We want a small camera drone in the catalogue for film schools and small video studios: a 3.5-inch cinewhoop, i.e. a quadcopter with guarded propellers that a pilot flies by live video, slowly and close to people. A hand coming in from the side mustn't meet a blade. It carries an action camera of up to 160 g on the usual hinge (two 3 mm fingers, M5 bolt) and a six-cell pack of up to 220 g, about 1300 mAh, 25.2 V full, with an XT60 plug. I'd like six minutes of hover with all that on board.

Keep it within 250 mm square, antennas included, and under 300 g without pack and action camera. Each rotor should give 8 N flat out, and whatever holds the camera and pack has to take 5 g. Pilot cameras come 14 to 20 mm wide with an M2 thread in each side. They should tilt from level to 25 degrees up, and a 150 degree lens shouldn't see the blades. Video transmitters have M2 holes on a 20 or 25.5 mm square, so take either. It flies indoors or on dry days, up to 40 °C.

Plan on 1,500 a year. We're a small drone workshop and build by hand, so customers and our own bench must be able to get at the electronics without stripping the craft. Two limits: we can't cut carbon-fibre laminate, and our printers don't run rubbery filament.

# The design

**What the numbers ask for**

Taking 275 g for the craft, 160 g for the camera and 220 g for the pack, it flies at 655 g, or 6.4 N. Four rotors at 8 N give 32 N, five times the weight, which agrees with the 5 g asked of the mounts. At 5 g the action camera pulls 8 N and the pack 11 N. Hover needs 1.6 N a rotor.

**Propellers under the plate**

The main choice is which side of the frame the propellers turn on. Above the plate they would sit just above the pilot's lens, and tilting it up by 25 degrees would bring them into view. Below it, they leave the top free for both cameras and the pack. I hang the motors under one plate and the propellers under the motors.

With the camera level, the nearest blade lies 79 degrees off the lens axis; a 150 degree lens sees 75. Tilting up only moves the blades further out of view. The guard's front wall comes to about 66 degrees and the plate's two nose tips to about 59, so both can show at the picture's edges. I make the guard clear; the plate's tips I accept.

The motors stand on a square, 152 mm across the diagonal and 107.5 mm apart. The guard rings are 105.5 mm across at the lip, which leaves 2 mm between neighbours and makes the craft 213 mm wide.

**Getting 8 N from an 89 mm disc**

An open 89 mm disc needs at least 185 W of air power for 8 N (T√(T/2ρA)). A 2006 motor of 2150 rpm per volt gives 4.4 mN m an amp: 0.06 N m at a lasting 14 A and 0.09 N m at 20 A. At 36,000 rpm the peak is 340 W, so the propeller must reach about 55%. Full thrust is therefore a matter of seconds.

The drive is direct. Magnets, a steel ring and an aluminium cap form the bell, and two M2 screws 5 mm apart take the torque from cap to propeller, 18 N each at peak. Thrust presses the propeller onto its seat and passes through the shaft's collar to the lower of two 3 x 7 x 3 bearings, so no screw carries it. The motor base has no skirt and the cap is spoked, so air passes through the coils.

**One clear guard**

Four separate rings would each need their own supports. One moulding joins them with webs and needs five screws. Polycarbonate is clear and tough, and 1,500 a year justifies a mould. In return the shape has 1 degree of draft and walls of 1.3 to 2.2 mm.

The ring spans heights of 6 to 16 mm above the floor; the blades stay between 7.3 and 13.7 mm. For that the cap seats the propeller 2 mm lower than the motor needs, since thrust bends the plate and lifts the blades. The least gap at the tips is about 1.3 mm. The throat flares toward the top, where the air enters.

The guard's screws clamp plastic. At 0.12 N m an M3 pulls about 200 N, and on the 15 mm² under a standoff that is 13 MPa. They get that torque and thread-locking.

**A plate that isn't carbon**

With carbon excluded, I rout both plates from phenolic laminate, 3.5 mm for the main plate and 2 mm for the belly. Struts 7 mm wide run to the motors, tied by braces 6 mm wide, and further members run from the motors to nose and tail. At full thrust, 8 N acts 40 mm outside the brace. If the strut bore it alone, that would be 320 N mm on a section of 14.4 mm³, or 22 MPa. The laminate takes about 100 MPa in bending, so only fatigue is left to test.

Stiffness is the weak point. At 8 GPa that length of strut alone gives 9 N/mm, and with 26 g of motor and propeller it would ring near 94 Hz. The members to nose and tail raise that by an amount to be tested. Hover turns at about 270 Hz, so each start probably passes through a resonance, and the gyro will feel it. A thicker plate would help but eats into the mass. It stays open: if filter tuning doesn't quiet the gyro, the plate must be made thicker after all.

**A 23 mm bay**

The controller and the four speed controllers share one board under the main plate, turned 45 degrees so that each motor's bridge faces its strut. It sits on silicone grommets. The tallest item is the 16 mm supply capacitor, which hangs beside the transmitter. The bay's height adds up as 3.6 mm over the board, 1.6 mm of board, 16 mm of capacitor and 1.8 mm to the belly.

The belly plate carries the transmitter and has both hole squares. A foam cross under it keeps the screw heads off the floor. Two turned 7075 posts and the guard's side screws hold it.

**Cameras, pack and antennas**

Four small mounts have awkward shapes and light loads, so they are printed in PETG:

- Two blocks slide on slots to suit cameras of 14 to 20 mm. An M2 screw each side holds the tilt by friction.
- Three ears rise through the plate for the action camera. Its 8 N is shared by four M2 screws, 2 N each if it acts at the hinge. A camera whose centre stands 20 mm ahead of the hinge adds 160 N mm, which over 22.4 mm between the screws makes it about 6 N on each front one.
- A cap over the tail holds the video antenna, leaning back 35 degrees.
- A fork behind the guard holds the receiver's antenna across the tail.

The pack lies on a 1.5 mm silicone pad under two 15 mm straps that pass through slots and round the plate's spine.

**Wires near blades**

No signal lead is long enough to reach a propeller. The loose battery plug can reach the rear left one and needs a clip, which isn't in the model yet. The motor wires run under the struts by way of small light boards and are soldered to the controller, since no plug of this size carries 20 A. The battery leads are tied to the rear post. Camera, transmitter and receiver have small plugs. There is no switch or fuse; pulling the XT60 isolates the craft.

Bearings, screws, camera and radio units follow common sizes, so all can be replaced. A new motor needs our lowered cap, or the blades rise above the guard at full thrust. Stators, magnets and bearings are bought; bases, shafts, caps and rings are turned here.

**Order of work**

Motors are built first and screwed under the plate, then the action camera's mount, the pilot camera and the controller. The motor and battery wires are soldered on the board's open underside. Antenna mounts, standoffs, posts and guard follow. The coaxial lead is plugged in while the belly hangs loose, then the belly closes the bay. Propellers go on last.

For service, four M3 screws free the belly, and a loop of spare coaxial lead lets it come away once the tie is cut and the transmitter unplugged. A propeller comes off with two screws.

**Check against the brief**

- Size: met. 213 mm wide and about 226 mm long to the tip of the leaning antenna.
- Mass: not shown yet. 275 g is an estimate, only 8% under 300 g; the parts must be weighed.
- Side protection: met at rest, open at full thrust. At rest the blades stay at least 2.3 mm below the ring's top and 1.3 mm above its lower edge. At full thrust the plate can bend upward by about 0.9 mm (8 N at 9 N/mm) and tilt the rotor by 1.9 degrees (1.5 × 0.9/40 rad), which lifts the blades 22 mm out by another 0.7 mm. That leaves 0.7 mm (2.3 − 0.9 − 0.7); with the propeller's seat 2 mm higher, the blades would stand up to 1.3 mm above the ring. But 9 N/mm takes the plate inside the brace as rigid, so the lift must be measured and the ring made taller if need be. The rings are open above and below, so fingers can still get in there. Each strut therefore bears the words "Hands off until the rotors stop" in white print, and the manual opens with them. Whether that is enough near people, or the rings need grilles, I have to ask you.
- 8 N a rotor: to be tested. It rests on the propeller's efficiency at peak current.
- Six minutes: to be tested. Ideal hover power is 66 W; at 40% overall that is 7.4 A, or 8 minutes on 80% of the pack.
- 5 g on the mounts: to be tested. The screws are lightly loaded, but the printed layers lie across the ears, and the straps must hold the pack's 11 N.
- Pilot camera: met for 14 to 20 mm and for 0 to 30 degrees of tilt.
- Blades out of view: met at level, the worst setting, though the plate's nose tips do show there. That is for the camera drawn, whose lens ends 10.6 mm ahead of its pivot; under about 7 mm the blades show, so the manual must give that limit. An action camera with a very wide lens may still see guard and blades.
- Transmitter patterns and XT60: met for the screw holes and the plug. A 25.5 mm unit has room up to 30.5 mm long, 32.5 mm wide and 14.5 mm high, if its corners are rounded to 3 mm.
- Action camera hinge: met, with 3.1 mm gaps for the 3 mm fingers and an M5 bolt.
- Access to the electronics: met for reaching them, with four screws, a plug and a tie. Replacing the controller still means unsoldering the motor and battery wires.
- 40 °C air: to be tested. I estimate the board at 63 °C at a lasting 56 A in flight. In still air it runs hotter, so no long bench runs.
- 1,500 a year by hand: to be worked out. It takes 6,000 motors with 84,000 glued magnets, and the bench hours aren't planned yet.
- No carbon, no rubbery filament: met, at a price. The plate is flexible, and PETG doesn't damp the cameras.

Other weak spots: 80 A for seconds is unproven on the board and above the plug's 60 A rating; the guard has sharp inside corners, which need radii before the mould is cut; and the video antenna stands 12 mm behind the rings, where a crash finds it first. The controller is therefore set to allow 80 A for 3 s and then to bring the pack's current back to 56 A. The 3 s are a first value, which a heating test of plug and board has to confirm before I release the craft.

design.py (build123d, millimetres) builds the pieces and their assembly, and ends with product, the parts list, where each made piece names the folder of its shop programs. Its other words: bodies: what moves as one, the first standing still; joins: how the copies of a body hold; joints: a tree, each at 0 in the pose drawn; cables: drawn only; order: each copy with the way it comes from, and how far; show: about six seconds of the product at work; carries: the load of its use; yearly: how many are made in a year; spec: the ratings, loads, sizes and flows of such a product; drives: what moves each axis; tools: tool points with their payload; balances: it walks, flies, swims or balances. Part 1 of 2:

FILE: design.py
"""3.5-inch cinewhoop quadcopter. The nose points to -x, the left side to -y."""
import math
from functools import cache

from build123d import *


# ---- Layout
WHEELBASE = 152
ARM = WHEELBASE / 2 / math.sqrt(2)
FOAM_T = 5
BOTTOM_T = 2
BAY_H = 23
PLATE_T = 3.5
BAY_Z = FOAM_T + BOTTOM_T
PLATE_Z = BAY_Z + BAY_H
DECK_Z = PLATE_Z + PLATE_T
STANDOFF_L = 14
GUARD_Z = PLATE_Z - STANDOFF_L
M2_HOLE, M3_HOLE = 2.2, 3.2
M2_SEAT, M3_SEAT, SEAT_DEPTH = 4.4, 6.2, 0.7
NOSE_X, NOSE_Y = -92.2, 15.2
SIDE_Y = 45
TAIL_X = 83
POST_X = 35
STACK_X = -4.4
STACK_PITCH, SMALL_PITCH = 25.5, 20  # the usual square patterns of flight controllers and video units
NOSE_STANDOFFS = [(NOSE_X, s * NOSE_Y) for s in (-1, 1)]
SIDE_STANDOFFS = [(0, s * SIDE_Y) for s in (-1, 1)]
STANDOFFS = [*NOSE_STANDOFFS, *SIDE_STANDOFFS, (TAIL_X, 0)]
POSTS = [(s * POST_X, 0) for s in (-1, 1)]
STACK_HOLES = [(STACK_X + a * STACK_PITCH / math.sqrt(2), b * STACK_PITCH / math.sqrt(2)) for a, b in ((-1, 0), (0, -1), (1, 0), (0, 1))]
SMALL_HOLES = [(STACK_X + a * SMALL_PITCH / 2, b * SMALL_PITCH / 2) for a in (-1, 1) for b in (-1, 1)]
# name, place, sense seen from above, angle of the first blade
ROTORS = [("front left", (-ARM, -ARM), 1, 112), ("front right", (-ARM, ARM), -1, 121),
          ("rear right", (ARM, ARM), 1, 78), ("rear left", (ARM, -ARM), -1, 69)]
MOTORS = [r[1] for r in ROTORS]

# ---- Main plate: corners of the right half as (x, y, radius)
MOTOR_PCD = 12
MOTOR_HOLES = [(MOTOR_PCD / 2 * a, MOTOR_PCD / 2 * b) for a, b in ((1, 0), (0, 1), (-1, 0), (0, -1))]
SHAFT_HOLE = 6.5
PAD_TIP, PAD_SIDE = 10.4, 9
STRUT, BRACE_OUT, BRACE_IN = 5, 50.2, 41.8  # where the edges of the 45 degree struts cross the y axis
PLATE_EDGE = [
    (-66, 0, 0), (-66, 10.2, 1.3), (-86, 10.2, 3), (-88.5, 11.6, 3), (-101, 11.6, 3.4),
    (-ARM - PAD_SIDE, 51, 3), (-ARM - PAD_SIDE, ARM + 2, 3), (-ARM, ARM + PAD_TIP, 3), (-ARM + PAD_SIDE, ARM + 2, 3),
    (-ARM + PAD_SIDE, ARM - PAD_SIDE + STRUT, 3), ((STRUT - BRACE_OUT) / 2, (STRUT + BRACE_OUT) / 2, 4), (0, BRACE_OUT, 3.7),
    ((BRACE_OUT - STRUT) / 2, (STRUT + BRACE_OUT) / 2, 4), (ARM - PAD_SIDE, ARM - PAD_SIDE + STRUT, 3), (ARM - PAD_SIDE, ARM + 2, 3),
    (ARM, ARM + PAD_TIP, 3), (ARM + PAD_TIP, ARM, 3), (55.5, 45, 4), (42.5, 7.5, 3), (53, 7.5, 3), (56.5, 11, 2), (61.2, 11, 2)]
TAIL_EDGE = [(61.2, 7, 1.3), (68, 7, 4), (80, 3.5, 4), (86.3, 3.5, 3.2), (86.3, 0, 0)]
FRONT_WINDOW = [(-58.3, 45.6, 3), (-86.3, 17.6, 1.3), (-71, 17, 4), (-63, 13, 6), (-25, 13, 4), (-25, 25 - STRUT, 4), (-45.6 - STRUT, 45.6, 3)]
SIDE_WINDOW = [(0, BRACE_IN, 1.3), (-18.5, BRACE_IN - 18.5, 2.5), (-13.7, 18.5, 1.5), (-10.2, 22, 2), (1.4, 22, 2), (6.6, 16.8, 2), (11.8, 16.8, 3), (18.4, BRACE_IN - 18.4, 2)]
STRAP_Y, STRAP_SLOT = 13.2, 2.8
REAR_WINDOW = [(49.5, 49.5 - STRUT, 1.3), (25, 25 - STRUT, 3), (25, STRAP_Y - STRAP_SLOT / 2, 1.4), (36.5, STRAP_Y - STRAP_SLOT / 2, 2)]
TAIL_WINDOW = (51, 66, 8)  # from x, to x, width
STRAP_SLOTS = [(-13.2, 4.6), (17, 30)]  # the rear strap passes ahead of the rear post
TIE_SLOT_X, TIE_SLOT_Y, TIE_SLOT_L, TIE_SLOT_W = -29.8, 6, 14.6, 3.8
TAIL_HOLES = [(58.7, s * 8.6) for s in (-1, 1)]
EDGE_BREAK = 0.3

# ---- Bottom plate and pads
BOTTOM_CLEAR_R, BOTTOM_TIP = 49, 4.5
BOTTOM_VENT = 12
VTX_X = -2.8  # a digital unit, 30.5 long, 32.5 wide and 14.5 high, stands here too: between the guard's lips and the controller's screws
VTX_HOLES, WIDE_HOLES = ([(VTX_X + a * p / 2, b * p / 2) for a in (-1, 1) for b in (-1, 1)] for p in (SMALL_PITCH, STACK_PITCH))
FOAM_L, FOAM_W, FOAM_R, FOAM_NOOK_R = 52, 15, 5, 2.5  # a cross, which leaves the screws of both patterns free
FOAM_EDGE = [(*tuple(Vector(x / 2, y / 2).rotate(Axis.Z, turn))[:2], r) for turn in (0, 90, 180, 270)
             for x, y, r in ((FOAM_L, -FOAM_W, FOAM_R), (FOAM_L, FOAM_W, FOAM_R), (FOAM_W, FOAM_W, FOAM_NOOK_R))]
GRIP_PAD_T, GRIP_PAD_HOLE = 1.5, 5.5
GRIP_PAD_EDGE = [(-13, 0, 3), (-17.8, 4, 3), (-17.8, 11.2, 3.5), (36, 11.2, 3.5), (36, 5, 2), (29, 0, 3.5)]

# ---- Guard: z = 0 at its top
RING_H, LIP_R, LIP_T, THROAT_R, RING_WALL = 10, 52.75, 1.3, 45.8, 1.6
FLARE_H = 7
WEB_H, WEB_T, DRAFT = GUARD_Z - BAY_Z, 2.2, 1
WEB_Y, WEB_R, WEB_SWEEP = 83.5, 44, 57
BRIDGE_X, BRIDGE_L = -95.8, 70
RIB_Y, RIB_T = 59, 1.8
BOSS_D, BOSS_HOLE = 6.6, 3.3

# ---- Standoffs
STANDOFF_D, STANDOFF_WAIST, STANDOFF_LAND = 5.8, 4.8, 1.5
STANDOFF_BREAK = 0.1  # leaves 15 mm2 to bear on the guard: 13 MPa with the guard's screws at 0.12 N m
STANDOFF_GROOVE_AT, STANDOFF_GROOVE_W, STANDOFF_GROOVE_D = 0.6, 0.5, 5.4
POST_D, POST_TAP, POST_DRILL = 5, 7.5, 9
CHAMFER = 0.3

# ---- Motor 2006: z = 0 at the mounting face, the bell below
FLANGE_T, LOBE_D, FLANGE_CORE_D, LOBE_BLEND = 2.5, 4.4, 10.6, 2.2
NECK_D, TUBE_D, TUBE_END = 9.6, 8.6, -9.5
BEARING_ID, BEARING_OD, BEARING_W, BEARING_SPLIT, STEP_D = 3, 7, 3, 4.3, 6.2  # 683
BEARING_PRESS, BEARING_TOP = 0.01, -1.3
STATOR_D, STATOR_H, STATOR_TOP, TEETH = 20, 6, -4.5, 12
YOKE_D, TOOTH_W, SHOE_T, SLOT_GAP = 10.8, 1.6, 0.8, 1.3
COIL_FROM, COIL_STEP = 5.5, 0.56
COIL_SECTIONS = [(2.4, 0.7), (3, 1.2), (3.1, 1.2), (3.6, 1.45), (3.6, 1.3), (3.9, 1.3), (3.2, 0.7)]  # width, height over the tooth
AIR_GAP, POLES, MAGNET_ARC, MAGNET_H = 0.2, 14, 21, 7
BELL_D, BELL_BORE, BELL_TOP, BELL_H = 24.5, 22.5, -3.6, 8  # the ring's wall carries the magnets' flux from pole to pole
BELL_END = BELL_TOP - BELL_H
GLUE, RING_GLUE = 0.04, 0.02  # play of a bonded seat, and of the one that centres the ring
CAP_RIM, CAP_SPIGOT, CAP_SPIGOT_BORE, CAP_SEAT_D, PROP_Z = 0.8, 0.9, 20.6, 12, -16.3  # the propeller sits 2 lower than the motor needs: its blades stay within the guard's ring at full thrust
CAP_KNEE_D, CAP_KNEE_Z = 21.2, -13.7
CAP_HUB_D, CAP_HUB_TOP, CAP_FLOOR = 8, -10, -12.7  # the floor runs 0.7 clear of the coils
MAGNET_Z, POCKET_ARC = BELL_END + CAP_SPIGOT, MAGNET_ARC + 0.3  # teeth on the cap set each magnet to 0.03
SPOKES, SPOKE_W, VENT_R, VENT_CORNER = 6, 1.8, (6.3, 10), 1
SHAFT_D, END_FLOAT = BEARING_ID - 0.005, 0.05  # g5: the bell slides out of its bearings; its screw seats on the shaft, not on the balls
SHAFT_TOP = BEARING_TOP + END_FLOAT
COLLAR_D, SHAFT_SEAT_D, SHAFT_PRESS, PILOT_D, PILOT_L = 4, 2, 0.016, 1.5, 4
SHAFT_TAP, SHAFT_DRILL = 4.4, 5.2
WASHER_D, WASHER_T = 4.2, 0.5

# ---- Propeller: z = 0 on the motor's cap; T-mount, 1.5 bore and two M2 on a 5 mm circle
PROP_D, BLADES, HUB_D, HUB_H, PROP_PCD = 89, 3, 13, 6.5, 5
HUB_RECESS_D, HUB_RECESS, HUB_POCKET_D, HUB_POCKET_Y = 9.6, 1.5, 2.8, 3.5
HUB_DRAFT, GATE_D, GATE_T = 0.6, 1.8, 0.8  # the gate closes the mouth of the bore and is drilled out
CAMBER, BLADE_TAIL = 0.04, 0.8  # a share of the chord; the thinnest trailing edge that the shop fills in PC
# radius, trailing edge y and z, leading edge y and z, thickness; the pitch is 3 inches over the outer half
BLADE = [(3, -4.4, -4.8, 3.2, -3.2, 4.6), (9, -2.6, -5.5, 9, -1.5, 3.1), (15, -1.7, -5.8, 12.5, -0.8, 2.4), (22, -1.8, -6, 12.6, -0.6, 1.7),
         (30, -2.6, -5.9, 10.4, -0.9, 1.3), (38, -4, -5.5, 7.3, -1.9, 1.2), (46, -5.7, -5.3, 3.7, -2.9, 1.2)]

# ---- Flight camera, 19 mm micro size, and its blocks
CAMERA_X, CAMERA_TILT, CAMERA_W = -77, 19, 19
BLOCK_L, BLOCK_W, BLOCK_H, BLOCK_WALL = 18, 9.8, 6.2, 2.5
BLOCK_PITCH, BLOCK_SCREW_Y, BLOCK_SINK = 12, 14, 1.2
NARROW_CAMERA, WIDE_CAMERA = 14, 20  # the blocks slide to suit
CAMERA_Z = DECK_Z + BLOCK_H / 2
BLOCK_HOLES = [(CAMERA_X + a * BLOCK_PITCH / 2, b * BLOCK_SCREW_Y) for a in (-1, 1) for b in (-1, 1)]
CASE_FRONT, CASE_SHOULDER, CASE_BACK, LENS_FRONT, LENS_D = -1.5, 5.5, 8.5, -10.6, 14.2

# ---- Action camera hinge: three ears with gaps for 3 mm fingers, and an M5 bolt
HINGE_X, HINGE_Z, EAR_R, EARS_W, EAR_T, EAR_GAP = -51.6, 39.4, 6.2, 17.6, 3, 3.1
HINGE_BASE_T, HINGE_POCKET, EAR_BREAK = 3, 2.5, 0.4
NUT_POCKET_AF, NUT_RIB_AF, NUT_RIB_D = 8.2, 7.8, 1  # crush ribs keep the M5 nut in when the bolt is out
EYE_W, EYE_H, EYE_L, EYE_WALL = 6, 3.4, 4, 1.2  # under the base, for the camera's lead; its plug passes
HINGE_HOLES = [(x, s * 9.5) for x in (-63, -40.6) for s in (-1, 1)]
HINGE_WINDOW = (2 * EAR_R + 0.4, EARS_W + 0.4, 1.3)

# ---- Tail
ANTENNA_AT, ANTENNA_LEAN = (69.3, 0, 43), 35
SMA_D, SMA_PITCH, SMA_HOLES, SMA_AF = 6.35, 25.4 / 36, 12.2, 8  # SMA, 1/4-36, two-hole flange
HOOD_T, MOUNT_ROOF, MOUNT_SKIRT = 3, 2.2, 2.9
ANTENNA_L, CAP_D, CAP_H = 77, 16, 12
DIPOLE_X, DIPOLE_Z, DIPOLE_L, DIPOLE_D, CLIP_Y, CLIP_D, CLIP_W = 107.5, 12, 60, 3.4, 15, 7.4, 5
CLIP_BORE, CLIP_MOUTH, CLIP_JAW = 3.3, 2.9, 1.3  # the outer jaw is a spring
COLLAR_H, COLLAR_PLAY = 4, 0.4
KEY_X, KEY_T, KEY_L, KEY_DROP = 2.3, 2, 14, 2.5  # a bar behind the guard's rear web keeps the holder from turning
COLLAR_FLOOR = 1.2  # a rigid collar can't stretch onto its standoff, so a shorter one clamps its floor to the guard

# ---- Electronics. The controller is turned 45 degrees: its u runs to the rear right motor, its v to the front right one
BOARD_T, BOARD_Z, GROMMET_HOLE = 1.6, 24.8, 3
BOARD_EDGE = [(26, -22, 3), (26, 5.5, 2), (15.5, 16, 1), (15.5, 22, 1), (-5.7, 22, 2), (-10.6, 26.9, 1), (-26.9, 10.6, 1), (-18, 1.7, 2), (-18, -13.5, 2), (-9.5, -22, 2)]
GROMMET_D, GROMMET_FOOT = 4.6, 1
PHASE_PITCH, PHASE_V, PHASE_DRILL = 4.2, 16.3, 1.1  # three plated holes toward each motor
BATTERY_PADS, BATTERY_SLOT = [(22.8, -17.2), (16.6, -18.5)], (2.8, 4.4)  # plus, minus
CAPACITOR_AT, CAPACITOR_D, CAPACITOR_L, CAPACITOR_PITCH, CAPACITOR_DRILL = Location((21.3, 7.7), -45), 8, 16, 3.5, 0.9
CAPACITOR_PADS = [tuple((CAPACITOR_AT * Pos(s * CAPACITOR_PITCH / 2, 0)).position)[:2] for s in (1, -1)]  # plus, minus
JST_PITCH, JST_DEEP, JST_HIGH, JST_POCKET, JST_PLUG_L, JST_GRIP = 1, 4.25, 2.9, 3, 5, 0.03  # JST SH, side entry, held by friction
# Sockets on the underside: middle of the mouth, the way it faces, contacts
CAMERA_SOCKET, VTX_SOCKET, RECEIVER_SOCKET = ((-13.3, 23.2), 135, 3), ((-23.2, 13.3), 135, 4), ((25.3, -8.8), 0, 4)
VTX_L, VTX_W, VTX_FEET, VTX_COVER, VTX_BOARD = 37, 26, 3, 3, 1.2
LIGHT_R, LIGHT_L, LIGHT_W, LIGHT_T = 49, 23, 6.4, 2.2
RECEIVER_X, RECEIVER_SIZE = 44, (11, 17, 3.2)
PHASE_D, LEAD_D, SIGNAL_D, COAX_D = 1.5, 3.4, 0.8, 1.4
TIE_Z, TIE_W, TIE_T, TIE_SLOPE, TIE_HEAD = 22.4, 2.5, 1, 50, (5, 3.6, 4.7)  # lashes the battery's leads and the coaxial loop to the rear post
PLUG_AT, PLUG_TURN = (63.4, -59.8, 41.2), (0, -4, -52)

# ---- Straps: the middle line as (y, z), from the loose end to the buckle
STRAP_W, STRAP_T, STRAP_FACING, STRAP_X, STRAP_SKEW = 15, 1.8, 0.7, (-4.3, 24.9), (6, 2)
SEAM_IN, SEAM_W, SEAM_DEPTH = 1.6, 0.5, 0.25
STRAP_LOOPS = [
    [(13, 43.5), (3, 48.6), (-10, 52), (-24, 53.5), (-40, 56), (-52, 56), (-60, 50.5), (-61.5, 42), (-56, 36), (-47, 37), (-36, 42), (-25, 46.8)],
    [(15, 40.5), (4, 46), (-10, 52.5), (-24, 58.5), (-37, 62), (-49, 59), (-56, 51.5), (-57, 42.5), (-51, 37.5), (-43, 42), (-34, 48), (-23, 51.5)]]
BUCKLES = [(-21.5, 47.8, 25), (-19.5, 50.8, 35)]  # y, z, lean

UP = (Align.CENTER, Align.CENTER, Align.MIN)
DOWN = (Align.CENTER, Align.CENTER, Align.MAX)


def rounded(corners):
    """A face from corners (x, y, radius)."""
    path = []
    for k, (x, y, r) in enumerate(corners):
        here = Vector(x, y)
        if not r:
            path.append([here])
            continue
        back, on = ((Vector(*corners[i % len(corners)][:2]) - here).normalized() for i in (k - 1, k + 1))
        half = math.radians(back.get_angle(on)) / 2
        path.append([here + back * (r / math.tan(half)), here + (back + on).normalized() * (r / math.sin(half) - r), here + on * (r / math.tan(half))])
    edges = []
    for this, following in zip(path, path[1:] + path[:1]):
        edges += [Edge.make_three_point_arc(*this)] if len(this) == 3 else []
        edges.append(Edge.make_line(this[-1], following[0]))
    face = Face(Wire(edges))
    return face if face.normal_at().Z > 0 else -face


def other_side(corners):
    return [(x, -y, r) for x, y, r in reversed(corners)]


def both_sides(corners):
    return corners + other_side([c for c in corners if c[1]])


def turned(points, mode=Mode.ADD):
    """Revolves the outline (radius, z) about the z axis of the part that is being built."""
    section = Plane.XZ * rounded([(*p, 0)[:3] for p in points])
    return revolve(section, Axis.Z, mode=mode)


# ================================================================ Frame
@cache
def main_plate_outline():
    with BuildSketch() as outline:
        add(rounded(both_sides(PLATE_EDGE + TAIL_EDGE)))
        for window in (FRONT_WINDOW, SIDE_WINDOW, REAR_WINDOW):
            add([rounded(window), rounded(other_side(window))], mode=Mode.SUBTRACT)
        for x0, x1 in STRAP_SLOTS:
            with Locations(*[((x0 + x1) / 2, s * STRAP_Y) for s in (-1, 1)]):
                SlotOverall(x1 - x0, STRAP_SLOT, mode=Mode.SUBTRACT)
        with Locations(*[(TIE_SLOT_X, s * TIE_SLOT_Y) for s in (-1, 1)]):
            SlotOverall(TIE_SLOT_L, TIE_SLOT_W, mode=Mode.SUBTRACT)
        with Locations((HINGE_X, 0)):
            RectangleRounded(*HINGE_WINDOW, mode=Mode.SUBTRACT)
        with Locations((sum(TAIL_WINDOW[:2]) / 2, 0)):
            RectangleRounded(TAIL_WINDOW[1] - TAIL_WINDOW[0], TAIL_WINDOW[2], 3, mode=Mode.SUBTRACT)
    return outline.face()


@cache
def make_main_plate():
    with BuildPart() as plate:
        extrude(main_plate_outline(), PLATE_T)
        chamfer(plate.faces().sort_by(Axis.Z)[-1].edges(), EDGE_BREAK)
        with Locations((0, 0, PLATE_T)):
            with Locations(*MOTORS):
                Hole(SHAFT_HOLE / 2)
                with Locations(*MOTOR_HOLES):
                    Hole(M2_HOLE / 2)
            with Locations(*BLOCK_HOLES, *TAIL_HOLES, *SMALL_HOLES):
                Hole(M2_HOLE / 2)
            with Locations(*STACK_HOLES, *HINGE_HOLES):
                CounterBoreHole(M2_HOLE / 2, M2_SEAT / 2, SEAT_DEPTH)
            with Locations(*NOSE_STANDOFFS, (TAIL_X, 0)):
                Hole(M3_HOLE / 2)
            with Locations(*SIDE_STANDOFFS, *POSTS):
                CounterBoreHole(M3_HOLE / 2, M3_SEAT / 2, SEAT_DEPTH)
    return plate.part


@cache
def bottom_plate_outline():
    with BuildSketch() as star:
        Rectangle(2 * (POST_X + BOTTOM_TIP), 2 * (SIDE_Y + BOTTOM_TIP))
        with Locations(*MOTORS):
            Circle(BOTTOM_CLEAR_R, mode=Mode.SUBTRACT)
        fillet(star.vertices(), 3)
    return star.face()


@cache
def make_bottom_plate():
    with BuildPart() as plate:
        extrude(bottom_plate_outline(), BOTTOM_T)
        with Locations((0, 0, BOTTOM_T)):
            with Locations(*SIDE_STANDOFFS, *POSTS):
                Hole(M3_HOLE / 2)
            with Locations(*VTX_HOLES, *WIDE_HOLES):
                Hole(M2_HOLE / 2)
            with Locations((VTX_X, 0)):
                Hole(BOTTOM_VENT / 2)
    return plate.part


@cache
def make_landing_pad():
    with BuildPart() as pad:
        with BuildSketch():
            add(rounded(FOAM_EDGE))
            Circle(BOTTOM_VENT / 2, mode=Mode.SUBTRACT)
        extrude(amount=FOAM_T)
    return pad.part


@cache
def make_battery_pad():
    # Anti-slip silicone sheet, supplied with its adhesive backing
    with BuildPart() as pad:
        with BuildSketch():
            add(rounded(both_sides(GRIP_PAD_EDGE)))
            with Locations(STACK_HOLES[2]):
                Circle(GRIP_PAD_HOLE / 2, mode=Mode.SUBTRACT)
        extrude(amount=GRIP_PAD_T)
    return pad.part


def ring_throat(beyond=0):
    """Half section of the air's way through a guard ring, from the lip down."""
    lean = math.tan(math.radians(DRAFT))
    waist = (THROAT_R + (RING_H - FLARE_H) * lean, -FLARE_H)
    with BuildSketch(Plane.XZ) as throat:
        with BuildLine():
            Polyline((LIP_R - 1.5, 0), (LIP_R - 1.5, 1), (0, 1), (0, -RING_H - beyond), (THROAT_R - beyond * lean, -RING_H - beyond), waist)
            TangentArc(waist, (LIP_R - 1.5, 0), tangent=(lean, 1))
        make_face()
    return throat.sketch


def tapered_wall(thickness):
    """Section of a guard web: thickest at the top, with draft on both sides."""
    foot = thickness / 2 - WEB_H * math.tan(math.radians(DRAFT))
    return rounded([(-thickness / 2, 0, 0), (-foot, -WEB_H, 0), (foot, -WEB_H, 0), (thickness / 2, 0, 0)])


@cache
def guard_blank():
    """The guard before its rings and bosses are opened."""
    lean = math.tan(math.radians(DRAFT))
    foot, waist = (THROAT_R + RING_WALL, -RING_H), (THROAT_R + RING_WALL + (RING_H - FLARE_H) * lean, -FLARE_H)
    with BuildPart() as ring:
        with BuildSketch(Plane.XZ):
            with BuildLine():
                Polyline((LIP_R - LIP_T * lean, -LIP_T), (LIP_R, 0), (0, 0), (0, -RING_H), foot, waist)
                TangentArc(waist, (LIP_R - LIP_T * lean, -LIP_T), tangent=(lean, 1))
            make_face()
        revolve(axis=Axis.Z)
    with BuildPart() as web:
        revolve(Rot(0, 0, -90 - WEB_SWEEP / 2) * Pos(WEB_R, 0) * (Plane.XZ * tapered_wall(WEB_T)), Axis.Z, WEB_SWEEP)
    with BuildPart() as guard:
        for x, y in MOTORS:
            add(Pos(x, y) * Rot(0, 0, math.degrees(math.atan2(y, x))) * ring.part)
        for side in (0, -90, 180):
            add(Rot(0, 0, side) * Pos(0, WEB_Y + WEB_R) * web.part)
        extrude(Pos(BRIDGE_X, 0) * (Plane.XZ * tapered_wall(RING_WALL)), BRIDGE_L / 2, both=True)  # the nose has two walls, the inner one between the bosses
        extrude(Pos(NOSE_X, 0) * (Plane.XZ * tapered_wall(RIB_T)), NOSE_Y, both=True)
        for x, y in NOSE_STANDOFFS:
            extrude(Pos(x, y) * (Plane.YZ * tapered_wall(BOSS_D - 1)), x - BRIDGE_X, dir=(-1, 0, 0))
        for side in (0, 90, 180, 270):
            extrude(Rot(0, 0, side) * Pos(0, RIB_Y) * (Plane.YZ * tapered_wall(RIB_T)), 8, both=True)
        for x, y in SIDE_STANDOFFS:
            extrude(Pos(x, y) * (Plane.YZ * tapered_wall(WEB_T)), 8.5, both=True)
        with Locations(*STANDOFFS):
            Cone(BOSS_D / 2 - WEB_H * lean, BOSS_D / 2, WEB_H, align=DOWN)
    return guard.part


@cache
def guard_openings(beyond=0):
    """The four throats and the five screw holes."""
    throat = Solid.revolve(ring_throat(beyond).face(), 360, Axis.Z)
    pin = Solid.make_cone(BOSS_HOLE / 2, BOSS_HOLE / 2 + 0.1, WEB_H + 1 + beyond, Plane.XY.offset(-WEB_H - beyond))
    return [Pos(x, y) * Rot(0, 0, math.degrees(math.atan2(y, x))) * throat for x, y in MOTORS] + [Pos(x, y) * pin for x, y in STANDOFFS]


@cache
def make_guard():
    with BuildPart() as guard:
        add(guard_blank())
        add(guard_openings(), mode=Mode.SUBTRACT)
    return guard.part


def waisted_standoff(top):
    r, edge = STANDOFF_D / 2, STANDOFF_BREAK
    with BuildPart() as standoff:
        with BuildSketch(Plane.XZ):
            with BuildLine():
                Polyline((r, STANDOFF_LAND), (r, edge), (r - edge, 0), (1.5, 0), (1.5, top), (r - edge, top), (r, top - edge), (r, top - STANDOFF_LAND))
                ThreePointArc((r, top - STANDOFF_LAND), (STANDOFF_WAIST / 2, top / 2), (r, STANDOFF_LAND))
            make_face()
            with Locations(*[(STANDOFF_GROOVE_D / 2, z) for z in (STANDOFF_GROOVE_AT, top - STANDOFF_GROOVE_AT - STANDOFF_GROOVE_W)]):
                Rectangle(1, STANDOFF_GROOVE_W, align=Align.MIN, mode=Mode.SUBTRACT)
        revolve(axis=Axis.Z)
    return standoff.part


@cache
def make_standoff():
    return waisted_standoff(STANDOFF_L)


@cache
def make_tail_standoff():
    return waisted_standoff(STANDOFF_L - COLLAR_FLOOR)


@cache
def make_bay_post():
    with BuildPart() as post:
        Cylinder(POST_D / 2, BAY_H, align=UP)
        chamfer(post.edges().filter_by(GeomType.CIRCLE), CHAMFER)
        with Locations(Plane.XY.offset(BAY_H), -Plane.XY):
            Cylinder(1.5, POST_TAP, align=DOWN, mode=Mode.SUBTRACT)
            Cylinder(1.25, POST_DRILL, align=DOWN, mode=Mode.SUBTRACT)
    return post.part


# ================================================================ Motor
@cache
def flange_outline():
    with BuildSketch() as flange:
        Circle(FLANGE_CORE_D / 2)
        with Locations(*MOTOR_HOLES):
            Circle(LOBE_D / 2)
        fillet([v for v in flange.vertices() if abs(math.hypot(v.X, v.Y) - FLANGE_CORE_D / 2) < 0.01 and min(abs(v.X), abs(v.Y)) > 0.1], LOBE_BLEND)
    return flange.sketch


@cache
def make_motor_base():
    seat, step, tube, lead = (BEARING_OD - BEARING_PRESS) / 2, STEP_D / 2, (TUBE_D - GLUE) / 2, 0.15
    with BuildPart() as base:
        extrude(flange_outline(), -FLANGE_T)
        turned([(0, -FLANGE_T), (NECK_D / 2, -FLANGE_T), (NECK_D / 2, STATOR_TOP), (tube, STATOR_TOP), (tube, TUBE_END + 0.2), (tube - 0.2, TUBE_END), (0, TUBE_END)])
        turned([(0, 0), (seat + lead, 0), (seat, -lead), (seat, BEARING_TOP - BEARING_W), (step, BEARING_TOP - BEARING_W), (step, TUBE_END + BEARING_W), (seat, TUBE_END + BEARING_W),
                (seat, TUBE_END + lead), (seat + lead, TUBE_END), (0, TUBE_END)], Mode.SUBTRACT)
        with Locations(*MOTOR_HOLES):
            Hole(1)
    return base.part


@cache
def make_stator_core():
    with BuildPart() as core:
        with BuildSketch(Plane.XY.offset(STATOR_TOP)):
            Circle(STATOR_D / 2)
            Circle(STATOR_D / 2 - SHOE_T, mode=Mode.SUBTRACT)
            with PolarLocations(STATOR_D / 2, TEETH, start_angle=180 / TEETH):
                Rectangle(3, SLOT_GAP, mode=Mode.SUBTRACT)
            with PolarLocations((YOKE_D + STATOR_D - SHOE_T) / 4 - 0.25, TEETH):
                Rectangle((STATOR_D - SHOE_T - YOKE_D) / 2 + 0.5, TOOTH_W)
            Circle(YOKE_D / 2)
            Circle(TUBE_D / 2, mode=Mode.SUBTRACT)
        extrude(amount=-STATOR_H)
    return core.part


@cache
def make_stator_winding():
    middle = STATOR_TOP - STATOR_H / 2
    with BuildPart() as coil:
        for k, (width, over) in enumerate(COIL_SECTIONS):
            with BuildSketch(Plane((COIL_FROM + k * COIL_STEP, 0, middle), (0, 1, 0), (1, 0, 0))):
                RectangleRounded(width, STATOR_H + 2 * over, 0.45 * width)
        loft()
        with Locations((0, 0, middle)):
            Box(STATOR_D, TOOTH_W, STATOR_H, mode=Mode.SUBTRACT)
    with BuildPart() as winding:
        with PolarLocations(0, TEETH):
            add(coil.part)
        turned([(COIL_FROM - 0.4, STATOR_TOP), (COIL_FROM + 0.4, STATOR_TOP), (COIL_FROM + 0.4, STATOR_TOP + 0.5), (COIL_FROM - 0.4, STATOR_TOP + 0.5)])  # links between the coils
    return winding.part


@cache
def make_bearing_outer():
    with BuildPart() as ring:
        inner, outer = BEARING_SPLIT / 2 + 0.05, BEARING_OD / 2
        turned([(inner, 0.2), (STEP_D / 2, 0.2), (STEP_D / 2, 0), (outer, 0), (outer, BEARING_W), (STEP_D / 2, BEARING_W), (STEP_D / 2, BEARING_W - 0.2), (inner, BEARING_W - 0.2)])
    return ring.part


@cache
def make_bearing_inner():
    with BuildPart() as ring:
        Cylinder(BEARING_SPLIT / 2, BEARING_W, align=UP)
        Hole(BEARING_ID / 2)
    return ring.part


@cache
def make_motor_shaft():
    r, seat, pilot = SHAFT_D / 2, (SHAFT_SEAT_D + SHAFT_PRESS) / 2, PILOT_D / 2
    top, tip = SHAFT_TOP, PROP_Z - PILOT_L
    with BuildPart() as shaft:
        turned([(0, top - SHAFT_DRILL), (0.8, top - SHAFT_DRILL), (0.8, top - SHAFT_TAP), (1, top - SHAFT_TAP), (1, top), (r - 0.15, top), (r, top - 0.15), (r, TUBE_END),
                (COLLAR_D / 2, TUBE_END), (COLLAR_D / 2, CAP_HUB_TOP), (seat, CAP_HUB_TOP), (seat, PROP_Z + 0.5), (pilot, PROP_Z + 0.1), (pilot, tip + 0.2), (pilot - 0.2, tip), (0, tip)])
    return shaft.part


@cache
def cap_vent():
    """One opening between two spokes, on the +x axis."""
    with BuildSketch() as vent:
        Circle(VENT_R[1])
        Circle(VENT_R[0], mode=Mode.SUBTRACT)
        half = math.pi / SPOKES
        apex = SPOKE_W / 2 / math.sin(half)
        Polygon((apex, 0), (apex + BELL_D, -BELL_D * math.tan(half)), (apex + BELL_D, BELL_D * math.tan(half)), align=None, mode=Mode.INTERSECT)
        fillet(vent.vertices(), VENT_CORNER)
    return vent.sketch


@cache
def make_rotor_cap():
    spigot, bore, lead = (BELL_BORE - RING_GLUE) / 2, SHAFT_SEAT_D / 2, 0.3
    with BuildPart() as cap:
        turned([(bore, PROP_Z), (CAP_SEAT_D / 2, PROP_Z), (CAP_KNEE_D / 2, CAP_KNEE_Z), (BELL_D / 2, BELL_END - CAP_RIM), (BELL_D / 2, BELL_END), (spigot, BELL_END),
                (spigot, CAP_HUB_TOP - lead), (spigot - lead, CAP_HUB_TOP), (CAP_SPIGOT_BORE / 2, CAP_HUB_TOP), (CAP_SPIGOT_BORE / 2, CAP_FLOOR), (CAP_HUB_D / 2, CAP_FLOOR),
                (CAP_HUB_D / 2, CAP_HUB_TOP), (bore + 0.15, CAP_HUB_TOP), (bore, CAP_HUB_TOP - 0.15)])
        with BuildSketch(Plane.XY.offset(MAGNET_Z)):  # a pocket for each magnet
            with PolarLocations(0, POLES):
                Polygon(*[Vector(r, 0).rotate(Axis.Z, s * POCKET_ARC / 2) for r, s in ((CAP_HUB_D, 1), (CAP_HUB_D, -1), (BELL_D, -1), (BELL_D, 1))], align=None)
        extrude(amount=MAGNET_H, mode=Mode.SUBTRACT)
        with BuildSketch(Plane.XY.offset(PROP_Z)):
            with PolarLocations(0, SPOKES):
                add(cap_vent())
        extrude(amount=CAP_HUB_TOP - PROP_Z, mode=Mode.SUBTRACT)
        with PolarLocations(PROP_PCD / 2, 2):
            Hole(1)
    return cap.part


@cache
def make_rotor_ring():
    r, bore = BELL_D / 2, BELL_BORE / 2
    with BuildPart() as ring:
        turned([(bore, BELL_TOP - 0.15), (bore + 0.15, BELL_TOP), (r - 0.2, BELL_TOP), (r, BELL_TOP - 0.2), (r, BELL_END), (bore, BELL_END)])
    return ring.part


def arc_magnet():
    inner, outer, low = STATOR_D / 2 + AIR_GAP, (BELL_BORE - GLUE) / 2, MAGNET_Z
    with BuildPart() as magnet:
        section = Plane.XZ * rounded([(inner, low, 0), (outer, low, 0), (outer, low + MAGNET_H, 0), (inner, low + MAGNET_H, 0)])
        revolve(section.rotate(Axis.Z, -MAGNET_ARC / 2), Axis.Z, MAGNET_ARC)
    return magnet.part


@cache
def make_magnet():
    return arc_magnet()


@cache
def make_south_magnet():
    return arc_magnet()


@cache
def make_shaft_washer():
    with BuildPart() as washer:
        Cylinder(WASHER_D / 2, WASHER_T, align=UP)
        Hole(M2_HOLE / 2)
    return washer.part


# ================================================================ Propellers
def blade_curve(row, hand, side):
    """From the nose to the tail of an aerofoil: its back (side 1), its face (-1) or its camber line (0)."""
    x, ty, tz, ly, lz, thick = row
    chord, rise = ly - ty, side * thick * math.hypot(1, (lz - tz) / (ly - ty))
    poles = ((0, 0), (0 if side else 0.02, 0.6 * rise), (0.25, 0.5 * rise + 1.9 * CAMBER * chord), (0.8, 0.46 * rise + 0.9 * CAMBER * chord), (1, side * max(BLADE_TAIL, thick / 2 - 0.1) / 2))
    return Edge.make_bezier(*[Vector(x, hand * (ly - s * chord), lz + s * (tz - lz) + up) for s, up in poles])


def blade_section(row, hand):
    back, face = (blade_curve(row, hand, side) for side in (1, -1))
    return Wire([back, Edge.make_line(back @ 1, face @ 1), face])


@cache
def propeller_blank(hand):
    with BuildPart() as blade:
        add(Solid.make_loft([blade_section(row, hand) for row in BLADE]))
        Cylinder(PROP_D / 2, 4 * HUB_H, rotation=(0, 0, 180), mode=Mode.INTERSECT)
    with BuildPart() as blank:
        Cone(HUB_D / 2, HUB_D / 2 - HUB_H * math.tan(math.radians(HUB_DRAFT)), HUB_H, rotation=(0, 0, -hand * 45), align=DOWN)
        with PolarLocations(0, BLADES):
            add(blade.part)
    return blank.part


@cache
def hub_openings():
    """What is cored from the motor's side; and from the other, the recess for the screw heads and the bore up to the gate."""
    floor = HUB_RECESS - HUB_H
    with BuildPart() as pins:
        with PolarLocations(PROP_PCD / 2, 2):
            Cylinder(M2_HOLE / 2, -floor, align=DOWN)
        with PolarLocations(HUB_POCKET_Y, 2, start_angle=90):
            Cone(HUB_POCKET_D / 2 - 0.1, HUB_POCKET_D / 2, -floor - 1.4, align=DOWN)
    with BuildPart() as recess:
        bore = PILOT_D / 2 + 0.02
        turned([(0, -HUB_H), (HUB_RECESS_D / 2 + 0.05, -HUB_H), (HUB_RECESS_D / 2, floor), (bore + 0.05, floor), (bore, -GATE_T), (0, -GATE_T)])
    return pins.part, recess.part


def propeller(hand):
    with BuildPart() as prop:
        add(propeller_blank(hand))
        add(list(hub_openings()), mode=Mode.SUBTRACT)
        Cylinder(GATE_D / 2, GATE_T, align=DOWN, mode=Mode.SUBTRACT)
    return prop.part


@cache
def make_propeller_ccw():
    return propeller(1)


@cache
def make_propeller_cw():
    return propeller(-1)


# ================================================================ Printed mounts
@cache
def make_camera_block():
    """Origin on the plate, in the face that bears on the camera."""
    slot_y, slide = BLOCK_SCREW_Y - (NARROW_CAMERA + WIDE_CAMERA) / 4, (WIDE_CAMERA - NARROW_CAMERA) / 2
    with BuildPart() as block:
        with BuildSketch():
            add(rounded([(-BLOCK_L / 2, 0, 3), (BLOCK_L / 2, 0, 3), (BLOCK_L / 2, BLOCK_W, 2), (-BLOCK_L / 2, BLOCK_W, 2)]))
        extrude(amount=BLOCK_H)
        chamfer(block.faces().sort_by(Axis.Z)[-1].edges(), EDGE_BREAK)
        for width, depth in ((M2_HOLE, BLOCK_H), (4.1, BLOCK_SINK)):
            with BuildSketch(Plane.XY.offset(BLOCK_H)):
                with Locations(*[(s * BLOCK_PITCH / 2, slot_y) for s in (-1, 1)]):
                    SlotCenterToCenter(slide, width, rotation=90)
            extrude(amount=-depth, mode=Mode.SUBTRACT)
        with Locations((0, slot_y, BLOCK_H)), GridLocations(BLOCK_PITCH / 2 - 0.6, slide, 2, 2):  # ticks: where the screws stand for the narrow and the wide camera
            Box(1.4, 0.5, 0.3, align=DOWN, mode=Mode.SUBTRACT)
        with BuildSketch(Plane.XZ.offset(-BLOCK_W)):
            with Locations((0, BLOCK_H / 2)):
                SlotOverall(7.6, 4.2)
        extrude(amount=BLOCK_W - BLOCK_WALL, mode=Mode.SUBTRACT)
        with Locations(Location((0, 0, BLOCK_H / 2), (90, 0, 0))):
            Hole(M2_HOLE / 2)
    return block.part


@cache
def make_action_mount():
    """Origin on the plate's underside, below the hinge."""
    axis_z = HINGE_Z - PLATE_Z
    holes = [(x - HINGE_X, y) for x, y in HINGE_HOLES]
    with BuildPart() as mount:
        with BuildSketch(Plane.XZ):
            with Locations((0, axis_z)):
                Circle(EAR_R)
            Rectangle(2 * EAR_R, axis_z, align=(Align.CENTER, Align.MIN))
        extrude(amount=EARS_W / 2, both=True)
        chamfer([e for e in mount.faces().filter_by(Axis.Y).edges() if e.center().Z > 0.1], EAR_BREAK)
        with Locations(*[(0, s * (EAR_T + EAR_GAP) / 2) for s in (-1, 1)]):  # down to the base, so that the ears are long enough to bend
            Box(3 * EAR_R, EAR_GAP, 3 * EAR_R, align=UP, mode=Mode.SUBTRACT)
        with BuildSketch(Plane.XZ.offset(EARS_W / 2)):
            with Locations((0, axis_z)):
                RegularPolygon(NUT_POCKET_AF / 2, 6, major_radius=False, rotation=30)
                with PolarLocations((NUT_RIB_AF + NUT_RIB_D) / 2, 6):
                    Circle(NUT_RIB_D / 2, mode=Mode.SUBTRACT)
        extrude(amount=-HINGE_POCKET, mode=Mode.SUBTRACT)
        with Locations(Location((0, EARS_W / 2, axis_z), (-90, 0, 0))):
            CounterBoreHole(2.65, 4.85, HINGE_POCKET)
        with BuildSketch():
            RectangleRounded(2 * holes[-1][0] + 5.6, 2 * holes[-1][1] + 6, 3)
            with Locations((holes[0][0] - 5, 0)):
                RectangleRounded(9, 12, 2, mode=Mode.SUBTRACT)  # room for the camera's lower edge
        extrude(amount=-HINGE_BASE_T)
        with BuildSketch(Plane.YZ):
            with Locations((0, -HINGE_BASE_T - EYE_H / 2)):
                RectangleRounded(EYE_W + 2 * EYE_WALL, EYE_H + 2 * EYE_WALL, EYE_WALL)
                RectangleRounded(EYE_W, EYE_H, 0.5, mode=Mode.SUBTRACT)
        extrude(amount=EYE_L / 2, both=True)
        for (x, y), high in zip(holes, (2.2, 2.2, 3.4, 3.4)):  # cups that hold the nuts
            with Locations((x, y, 0)):
                Cylinder(3.4, HINGE_BASE_T + high, align=DOWN)
        with BuildSketch(Plane.XY.offset(-HINGE_BASE_T)):
            with Locations(*holes):
                RegularPolygon(2.05, 6, major_radius=False)
        extrude(amount=-3.5, mode=Mode.SUBTRACT)
        with Locations(*holes):
            Hole(M2_HOLE / 2)
    return mount.part

@cache
def make_antenna_mount():
    """Origin on the plate's top, at the tail screw. It sits over the plate's tail like a cap."""
    shelf = Pos(ANTENNA_AT[0] - TAIL_X, 0, ANTENNA_AT[2] - DECK_Z) * Rot(0, ANTENNA_LEAN, 0)
    side = lambda along, up: tuple((shelf * Pos(along, 0, up)).position)[::2]
    low, front = -PLATE_T - MOUNT_SKIRT, side(-9.3, 0)[0]
    with BuildPart() as mount:
        with BuildSketch(Plane.XZ):
            add(rounded([(*side(-9.3, 0), 0), (front, low + 3, 0), (front + 3, low, 0), (4.9, low, 0), (4.9, MOUNT_ROOF, 1), (*side(12.7, 0), 0)]))
        extrude(amount=12, both=True)
        with BuildSketch(Plane.YZ):
            add(rounded([(-10, low, 0), (10, low, 0), (10, 1.5, 3), (3.9, 15.5, 0), (-3.9, 15.5, 0), (-10, 1.5, 3)]))
        extrude(amount=30, both=True, mode=Mode.INTERSECT)
        with BuildSketch():
            add(rounded(both_sides([(-25, 10, 0), (-15, 10, 4), (-3, 5.2, 4), (4.9, 5.2, 4.4)])))
        extrude(amount=30, both=True, mode=Mode.INTERSECT)
        with BuildSketch(Plane.XY.offset(low)):  # ribs beside the screw
            RectangleRounded(6, 14.4, 1)
            with Locations((-5, 0)):
                Rectangle(6, 12)
        extrude(amount=PLATE_T + MOUNT_SKIRT)
        with BuildSketch():
            add(rounded(both_sides([(-25, 7.2, 0), *[(x - TAIL_X + 0.2, y + 0.2, r) for x, y, r in TAIL_EDGE[1:-1]]])))
        extrude(amount=low, mode=Mode.SUBTRACT)
        with BuildPart(mode=Mode.SUBTRACT):
            with BuildSketch(Plane.XZ):
                Polygon(side(-14, -HOOD_T), (front - 4, 0), (side(9, -HOOD_T)[0], 0), side(9, -HOOD_T), align=None)
            extrude(amount=8, both=True)
            with BuildSketch():
                Polygon((-30, -8), (-16, -7.2), (-6, -3.8), (-6, 3.8), (-16, 7.2), (-30, 8), align=None)
            extrude(amount=20, mode=Mode.INTERSECT)
            with BuildSketch(Plane.YZ):
                Polygon((-8, 0), (8, 0), (8, 2), (3.1, 12.8), (3.1, 15), (-3.1, 15), (-3.1, 12.8), (-8, 2), align=None)
            extrude(amount=30, both=True, mode=Mode.INTERSECT)
        with Locations(shelf):
            Hole(SMA_D / 2 + 0.15, HOOD_T + 0.5)
            with GridLocations(SMA_HOLES, 0, 2, 1):
                Hole(M2_HOLE / 2, HOOD_T + 0.5)
        Hole(M3_HOLE / 2)
    return mount.part


@cache
def make_dipole_holder():
    """Origin on the guard, at the rear standoff."""
    reach, drop = DIPOLE_X - TAIL_X, DIPOLE_Z - GUARD_Z
    with BuildPart() as holder:
        with BuildSketch(Plane.XZ):
            Polygon((0, 0), (8, 0), (reach, drop - 2), (reach, drop + 2), (8, COLLAR_H), (0, COLLAR_H), align=None)
        extrude(amount=CLIP_Y + CLIP_W, both=True)
        with BuildSketch():
            add(rounded(both_sides([(0, 3.6, 0), (reach - 2, CLIP_Y + 2, 0), (reach, CLIP_Y + 2, 0), (reach, CLIP_Y - 2, 0), (reach - 3, CLIP_Y - 2, 0), (12, 6.3, 2.5), (12, 0, 0)])))
            add(rounded([(5.2, -1.9, 1), (9.5, -4.6, 1), (9.5, 4.6, 1), (5.2, 1.9, 1)]), mode=Mode.SUBTRACT)
        extrude(amount=10, both=True, mode=Mode.INTERSECT)
        Cylinder(4.3, COLLAR_H, align=UP)
        with Locations((KEY_X + KEY_T / 2, 0, -KEY_DROP)):
            Box(KEY_T, KEY_L, 2 * KEY_DROP, align=UP)
        Cylinder(BOSS_D / 2 + 0.2, KEY_DROP, align=DOWN, mode=Mode.SUBTRACT)
        with Locations((0, 0, COLLAR_H)):
            CounterBoreHole(BOSS_HOLE / 2, (STANDOFF_D + COLLAR_PLAY) / 2, COLLAR_H - COLLAR_FLOOR)
        with Locations(*[Location((reach, s * CLIP_Y, drop), (90, 0, 0)) for s in (-1, 1)]):
            Cylinder(CLIP_D / 2, CLIP_W)
        with BuildSketch(Plane.XZ):  # the clips open downward, with a lead-in
            lip, hollow = CLIP_MOUTH / 2, CLIP_D / 2 - CLIP_JAW
            with Locations((reach, drop)):
                Circle(hollow)
                Polygon((0, 0), (CLIP_D, 0), (CLIP_D, CLIP_D), (-0.6 * CLIP_D, CLIP_D), align=None, mode=Mode.INTERSECT)
                Circle(CLIP_BORE / 2)
                add(rounded(both_sides([(0, lip, 0), (1.2, lip, 0), (3, 2, 0), (3, CLIP_D, 0), (CLIP_D, CLIP_D, 0)])), rotation=-90)
        extrude(amount=CLIP_Y + CLIP_W, both=True, mode=Mode.SUBTRACT)
    return holder.part


# ================================================================ Controller board and bought units
BOARD = Location((STACK_X, 0, BOARD_Z), (0, 0, 45))
PHASE_PADS = [[tuple(Vector(s * PHASE_PITCH, PHASE_V).rotate(Axis.Z, turn))[:2] for s in (-1, 0, 1)] for turn in (90, 0, 270, 180)]


@cache
def make_controller_board():
    with BuildPart() as board:
        with BuildSketch():
            add(rounded(BOARD_EDGE))
            with GridLocations(STACK_PITCH, STACK_PITCH, 2, 2):
                Circle(GROMMET_HOLE / 2, mode=Mode.SUBTRACT)
            with Locations(*BATTERY_PADS):
                SlotOverall(BATTERY_SLOT[1], BATTERY_SLOT[0], rotation=90, mode=Mode.SUBTRACT)
            with Locations(*CAPACITOR_PADS):
                Circle(CAPACITOR_DRILL / 2, mode=Mode.SUBTRACT)
            with Locations(*sum(PHASE_PADS, [])):
                Circle(PHASE_DRILL / 2, mode=Mode.SUBTRACT)
        extrude(amount=BOARD_T)
    return board.part


@cache
def make_grommet():
    r, neck, top = GROMMET_D / 2, GROMMET_HOLE / 2, PLATE_Z - BOARD_Z
    with BuildPart() as grommet:
        turned([(1, -GROMMET_FOOT), (r, -GROMMET_FOOT, 0.5), (r, 0), (neck, 0), (neck, BOARD_T), (r, BOARD_T), (r, top, 0.5), (1, top)])
    return grommet.part


@cache
def make_capacitor():
    """Hangs upright under the board, its leads straight through."""
    with BuildPart() as capacitor:
        Cylinder(CAPACITOR_D / 2, CAPACITOR_L, align=DOWN)
        fillet(capacitor.edges().filter_by(GeomType.CIRCLE), 0.7)
        with GridLocations(CAPACITOR_PITCH, 0, 2, 1):
            Cylinder(0.3, BOARD_T + 0.5, align=UP)
    return capacitor.part


def jst_nose(ways, grip=0):
    """Section of a JST SH plug: two wings off its middle let it in one way up only."""
    with BuildSketch(Plane.YZ) as nose:
        with Locations((0, -JST_HIGH / 2)):
            Rectangle(ways * JST_PITCH + 0.2, 1.9 + grip)
        with Locations((0, -JST_HIGH / 2 - 0.5)):
            Rectangle(ways * JST_PITCH + 1, 0.9 + grip)
    return nose.sketch


def jst_socket(ways):
    """Origin on the board, in the mouth, which faces +x."""
    with BuildPart() as socket:
        Box(JST_DEEP, ways * JST_PITCH + 2, JST_HIGH, align=(Align.MAX, Align.CENTER, Align.MAX))
        extrude(jst_nose(ways), JST_POCKET, dir=(-1, 0, 0), mode=Mode.SUBTRACT)
    return socket.part


def jst_plug(ways):
    with BuildPart() as plug:
        with Locations((0, 0, -JST_HIGH / 2)):
            Box(JST_PLUG_L - JST_POCKET, ways * JST_PITCH + 2, JST_HIGH - 0.2, align=(Align.MIN, Align.CENTER, Align.CENTER))
        extrude(jst_nose(ways, JST_GRIP), JST_POCKET, dir=(-1, 0, 0))
    return plug.part


@cache
def make_three_way_socket():
    return jst_socket(3)


@cache
def make_four_way_socket():
    return jst_socket(4)


@cache
def make_three_way_plug():
    return jst_plug(3)


@cache
def make_four_way_plug():
    return jst_plug(4)


@cache
def make_cable_tie():
    """Drawn tight, aslant: origin on the post's axis, the two leads on its -x side, the coaxial loop on the other."""
    r, far, near = POST_D / 2, 1.5 * LEAD_D + POST_D / 2, 2.2 * COAX_D
    with BuildPart() as tie:
        with BuildSketch():
            with Locations(((near - far) / 2, 0)):
                SlotCenterToCenter(far + near, POST_D + 2 * TIE_T)
                SlotCenterToCenter(far + near, POST_D, mode=Mode.SUBTRACT)
        extrude(amount=4 * r, both=True)
        Box(4 * far, 4 * far, TIE_W * math.cos(math.radians(TIE_SLOPE)), rotation=(-TIE_SLOPE, 0, 0), mode=Mode.INTERSECT)
        with Locations((-far / 2, r, -(r + TIE_T) * math.tan(math.radians(TIE_SLOPE)))):
            Box(*TIE_HEAD, align=(Align.CENTER, Align.MIN, Align.CENTER))
    return tie.part


def vtx_outline():
    with BuildSketch() as outline:
        RectangleRounded(VTX_L, VTX_W, 3)
    return outline.sketch


@cache
def make_transmitter_case():
    """Two heat-sink covers round the board, the upper one finned; origin on the bottom plate."""
    top = VTX_FEET + 2 * VTX_COVER + VTX_BOARD
    with BuildPart() as case:
        extrude(Pos(0, 0, VTX_FEET) * vtx_outline(), top - VTX_FEET)
        chamfer(case.faces().filter_by(Axis.Z).edges(), 0.5)
        with Locations((0, 0, VTX_FEET + VTX_COVER - 0.6)):
            Box(VTX_L - 3, VTX_W - 3, VTX_BOARD + 2.2, align=UP, mode=Mode.SUBTRACT)
        with Locations((0, 0, VTX_FEET + VTX_COVER)):
            Box(VTX_L, VTX_W - 8, VTX_BOARD + 1.6, align=UP, mode=Mode.SUBTRACT)
        with Locations((0, 0, top)), GridLocations(0, 2.6, 1, 6):
            Box(VTX_L - 8, 1.3, 0.7, align=DOWN, mode=Mode.SUBTRACT)
        with GridLocations(SMALL_PITCH, SMALL_PITCH, 2, 2):
            Cylinder(2.2, VTX_FEET + VTX_COVER, align=UP)
            Cylinder(1, VTX_FEET + 2, align=UP, mode=Mode.SUBTRACT)
    return case.part


@cache
def make_transmitter_board():
    with BuildPart() as board:
        with Locations((0, 0, VTX_FEET + VTX_COVER)):
            Box(VTX_L - 3.2, VTX_W - 3.2, VTX_BOARD, align=UP)
            Box(VTX_L, VTX_W - 8.2, VTX_BOARD, align=UP)
        with Locations((0, 0, VTX_FEET + VTX_COVER + VTX_BOARD)):
            Box(18, 14, 1.6, align=UP)  # screening can
            with Locations((VTX_L / 2 - 2, 6.5), (2 - VTX_L / 2, -4)):  # aerial socket, signal socket
                Box(4, 4, 1.5, align=UP)
    return board.part


@cache
def make_receiver():
    with BuildPart() as receiver:
        Box(*RECEIVER_SIZE, align=DOWN)
        fillet(receiver.edges().filter_by(Axis.Y), 1)
    return receiver.part


@cache
def make_light_board():
    with BuildPart() as board:
        with Locations((0, 0, -0.3)):
            Box(LIGHT_L, LIGHT_W - 0.6, 0.8, align=DOWN)
        with Locations((0, 0, -1.1)), GridLocations(4, 0, 4, 1):
            Box(1.6, 3, LIGHT_T - 1.4, align=DOWN)
    return board.part


@cache
def make_light_sleeve():
    """Shrunk down on the wires beyond each end of the board."""
    with BuildPart() as sleeve:
        Box(LIGHT_L + 1.2, LIGHT_W, LIGHT_T, align=DOWN)
        fillet(sleeve.edges().filter_by(Axis.X), 0.5)
        with Locations((0, 0, -0.3)):
            Box(LIGHT_L, LIGHT_W - 0.6, LIGHT_T - 0.6, align=DOWN, mode=Mode.SUBTRACT)
            Box(2 * LIGHT_L, LIGHT_W - 1.4, LIGHT_T - 0.6, align=DOWN, mode=Mode.SUBTRACT)
    return sleeve.part


@cache
def make_camera_case():
    """Origin on the tilt axis; it looks along -x."""
    with BuildPart() as case:
        for x, width, radius in ((CASE_FRONT, 14, 5.5), (CASE_SHOULDER, CAMERA_W, 2)):
            with BuildSketch(Plane.YZ.offset(x)):
                RectangleRounded(width, width, radius)
        loft()
        extrude(case.faces().sort_by(Axis.X)[-1], CASE_BACK - CASE_SHOULDER)
        with BuildSketch(Plane.XY.offset(CAMERA_W / 2)):  # a scoop on each side of the top rib
            Polygon((2.6, -5), (4.8, -7), (4.8, 7), (2.6, 5), align=None)
        extrude(amount=-1.4, mode=Mode.SUBTRACT)
        with BuildSketch(Plane.XZ):
            Circle(2.1)
            Rectangle(CASE_SHOULDER + 1, 4.2, align=(Align.MIN, Align.CENTER))
        extrude(amount=CAMERA_W / 2, both=True)
        with BuildSketch(Plane.XZ):
            Polygon((0, -8.2), (3, -9.3), (CASE_SHOULDER + 1, -9.3), (CASE_SHOULDER + 1, 9.3), (3, 9.3), (0, 8.2), align=None)
        extrude(amount=2, both=True)
        with BuildSketch(Plane.YZ.offset(CASE_BACK)):
            Circle(6)
        extrude(amount=-CAMERA_W, mode=Mode.SUBTRACT)
        with BuildSketch(Plane.YZ.offset(CASE_BACK)):
            RectangleRounded(CAMERA_W - 2.4, CAMERA_W - 2.4, 1)
        extrude(amount=-2, mode=Mode.SUBTRACT)
        with Locations(*[Location((0, s * CAMERA_W / 2, 0), (-s * 90, 0, 0)) for s in (-1, 1)]):
            Cylinder(1, 3.1, align=DOWN, mode=Mode.SUBTRACT)
    return case.part


@cache
def make_camera_lens():
    """M12 lens with its knurled lock ring, along z; z = 0 at the tilt axis."""
    r, front, ring = LENS_D / 2, -LENS_FRONT, 2.2
    with BuildPart() as lens:
        with BuildSketch(Plane.XY.offset(2.1)):
            Circle(r + 0.2)
            with PolarLocations(r + 0.2, 36):
                Rectangle(0.5, 0.5, rotation=45, mode=Mode.SUBTRACT)
        extrude(amount=ring)
        turned([(0, -4), (6, -4), (6, 5), (r, 6), (r, front - 0.4), (r - 0.4, front), (5.4, front), (5.4, front - 1), (0, front - 1)])
    return lens.part


@cache
def make_lens_glass():
    with BuildPart() as glass:
        with BuildSketch(Plane.XZ):
            with BuildLine():
                Polyline((0, -LENS_FRONT - 0.1), (0, -LENS_FRONT - 1), (5.4, -LENS_FRONT - 1), (5.4, -LENS_FRONT - 0.8))
                TangentArc((0, -LENS_FRONT - 0.1), (5.4, -LENS_FRONT - 0.8), tangent=(1, 0))
            make_face()
        revolve(axis=Axis.Z)
    return glass.part


@cache
def make_camera_board():
    with BuildPart() as board:
        with BuildSketch(Plane.YZ.offset(CASE_BACK)):
            RectangleRounded(CAMERA_W - 0.4, CAMERA_W - 0.4, 2)
        extrude(amount=1)
        with BuildSketch(Plane.YZ.offset(CASE_BACK)):
            Rectangle(9, 8)  # image sensor
        extrude(amount=-1.2)
    return board.part


@cache
def make_camera_plug():
    with BuildPart() as plug:
        with Locations((CASE_BACK + 1, 0, 7.4)):
            Box(3.6, 10, 4, align=(Align.MIN, Align.CENTER, Align.CENTER))
    return plug.part


@cache
def make_antenna_socket():
    """z = 0 on the mount's shelf; the flange lies under it."""
    with BuildPart() as socket:
        with BuildSketch(Plane.XY.offset(-HOOD_T)):
            RectangleRounded(16, 5.8, 1.5)
        extrude(amount=-1.7)
        turned([(0, 7.5), (SMA_D / 2, 7.5), (SMA_D / 2, -HOOD_T), (2.2, -HOOD_T), (2.2, -6), (1.4, -6), (1.4, -9), (0, -9)])
        with GridLocations(SMA_HOLES, 0, 2, 1):
            Hole(1)
    return socket.part


@cache
def make_antenna_nut():
    with BuildPart() as nut:
        with BuildSketch(Plane.XY.offset(3.6)):
            RegularPolygon(SMA_AF / 2, 6, major_radius=False, rotation=30)
        extrude(amount=6.8)
        with Locations((0, 0, 2.4)):
            Cylinder(SMA_AF / 2 - 0.15, 1.2, align=UP)
        Cylinder(SMA_D / 2, 7.5, align=UP, mode=Mode.SUBTRACT)
    return nut.part


@cache
def make_antenna_grip():
    with BuildPart() as grip:
        turned([(0, 5), (6.9, 5, 1.3), (6.9, 12.6, 1.3), (2.7, 12.6), (2.7, 10.4), (0, 10.4)])
        with PolarLocations(7.5, 8, start_angle=22.5):
            Cylinder(1.4, 30, mode=Mode.SUBTRACT)
        with BuildSketch():
            RegularPolygon(SMA_AF / 2, 6, major_radius=False, rotation=30)
        extrude(amount=10.4, mode=Mode.SUBTRACT)
    return grip.part


@cache
def make_antenna_stem():
    """Sleeved coaxial stem, with the radiating element on its end."""
    low = ANTENNA_L - CAP_H
    with BuildPart() as stem:
        turned([(0, 10.4), (2.7, 10.4), (2.7, 21.5), (2.2, 23), (2.2, 26), (1.7, 26), (1.7, low + 1.6), (6.4, low + 1.6), (6.4, ANTENNA_L - 1.6), (0, ANTENNA_L - 1.6)])
    return stem.part


@cache
def make_antenna_cap():
    r, low = CAP_D / 2, ANTENNA_L - CAP_H
    with BuildPart() as cap:
        turned([(0, ANTENNA_L), (r - 0.3, ANTENNA_L, 2), (r, low, 2), (2.9, low, 0.8), (2.8, low - 4.5), (1.7, low - 4.5), (1.7, low + 1.2), (r - 1.2, low + 1.2), (r - 1.4, ANTENNA_L - 1.2), (0, ANTENNA_L - 1.2)])
        turned([(r - 0.3, low + 3), (r, low + 2.8), (r, low + 3.2)], Mode.SUBTRACT)  # seam of the two shells
    return cap.part


@cache
def make_dipole():
    """T antenna along z; its stem points to -x."""
    r, half = DIPOLE_D / 2, DIPOLE_L / 2
    arm = [(2.6, 5), (r, 10), (r, 19), (1, 19.5), (1, half - 0.5), (0.5, half), (0, half)]
    with BuildPart() as dipole:
        turned([*[(a, -z) for a, z in reversed(arm)], *arm])
        with BuildSketch(Plane.YZ):
            Circle(2.3)
        extrude(amount=-8, taper=6)
        with BuildSketch(Plane.XZ):  # the sleeve's pinched seam
            Polygon((0, -6), (3.9, -4.5), (3.9, 4.5), (0, 6), align=None)
        extrude(amount=0.4, both=True)
    return dipole.part
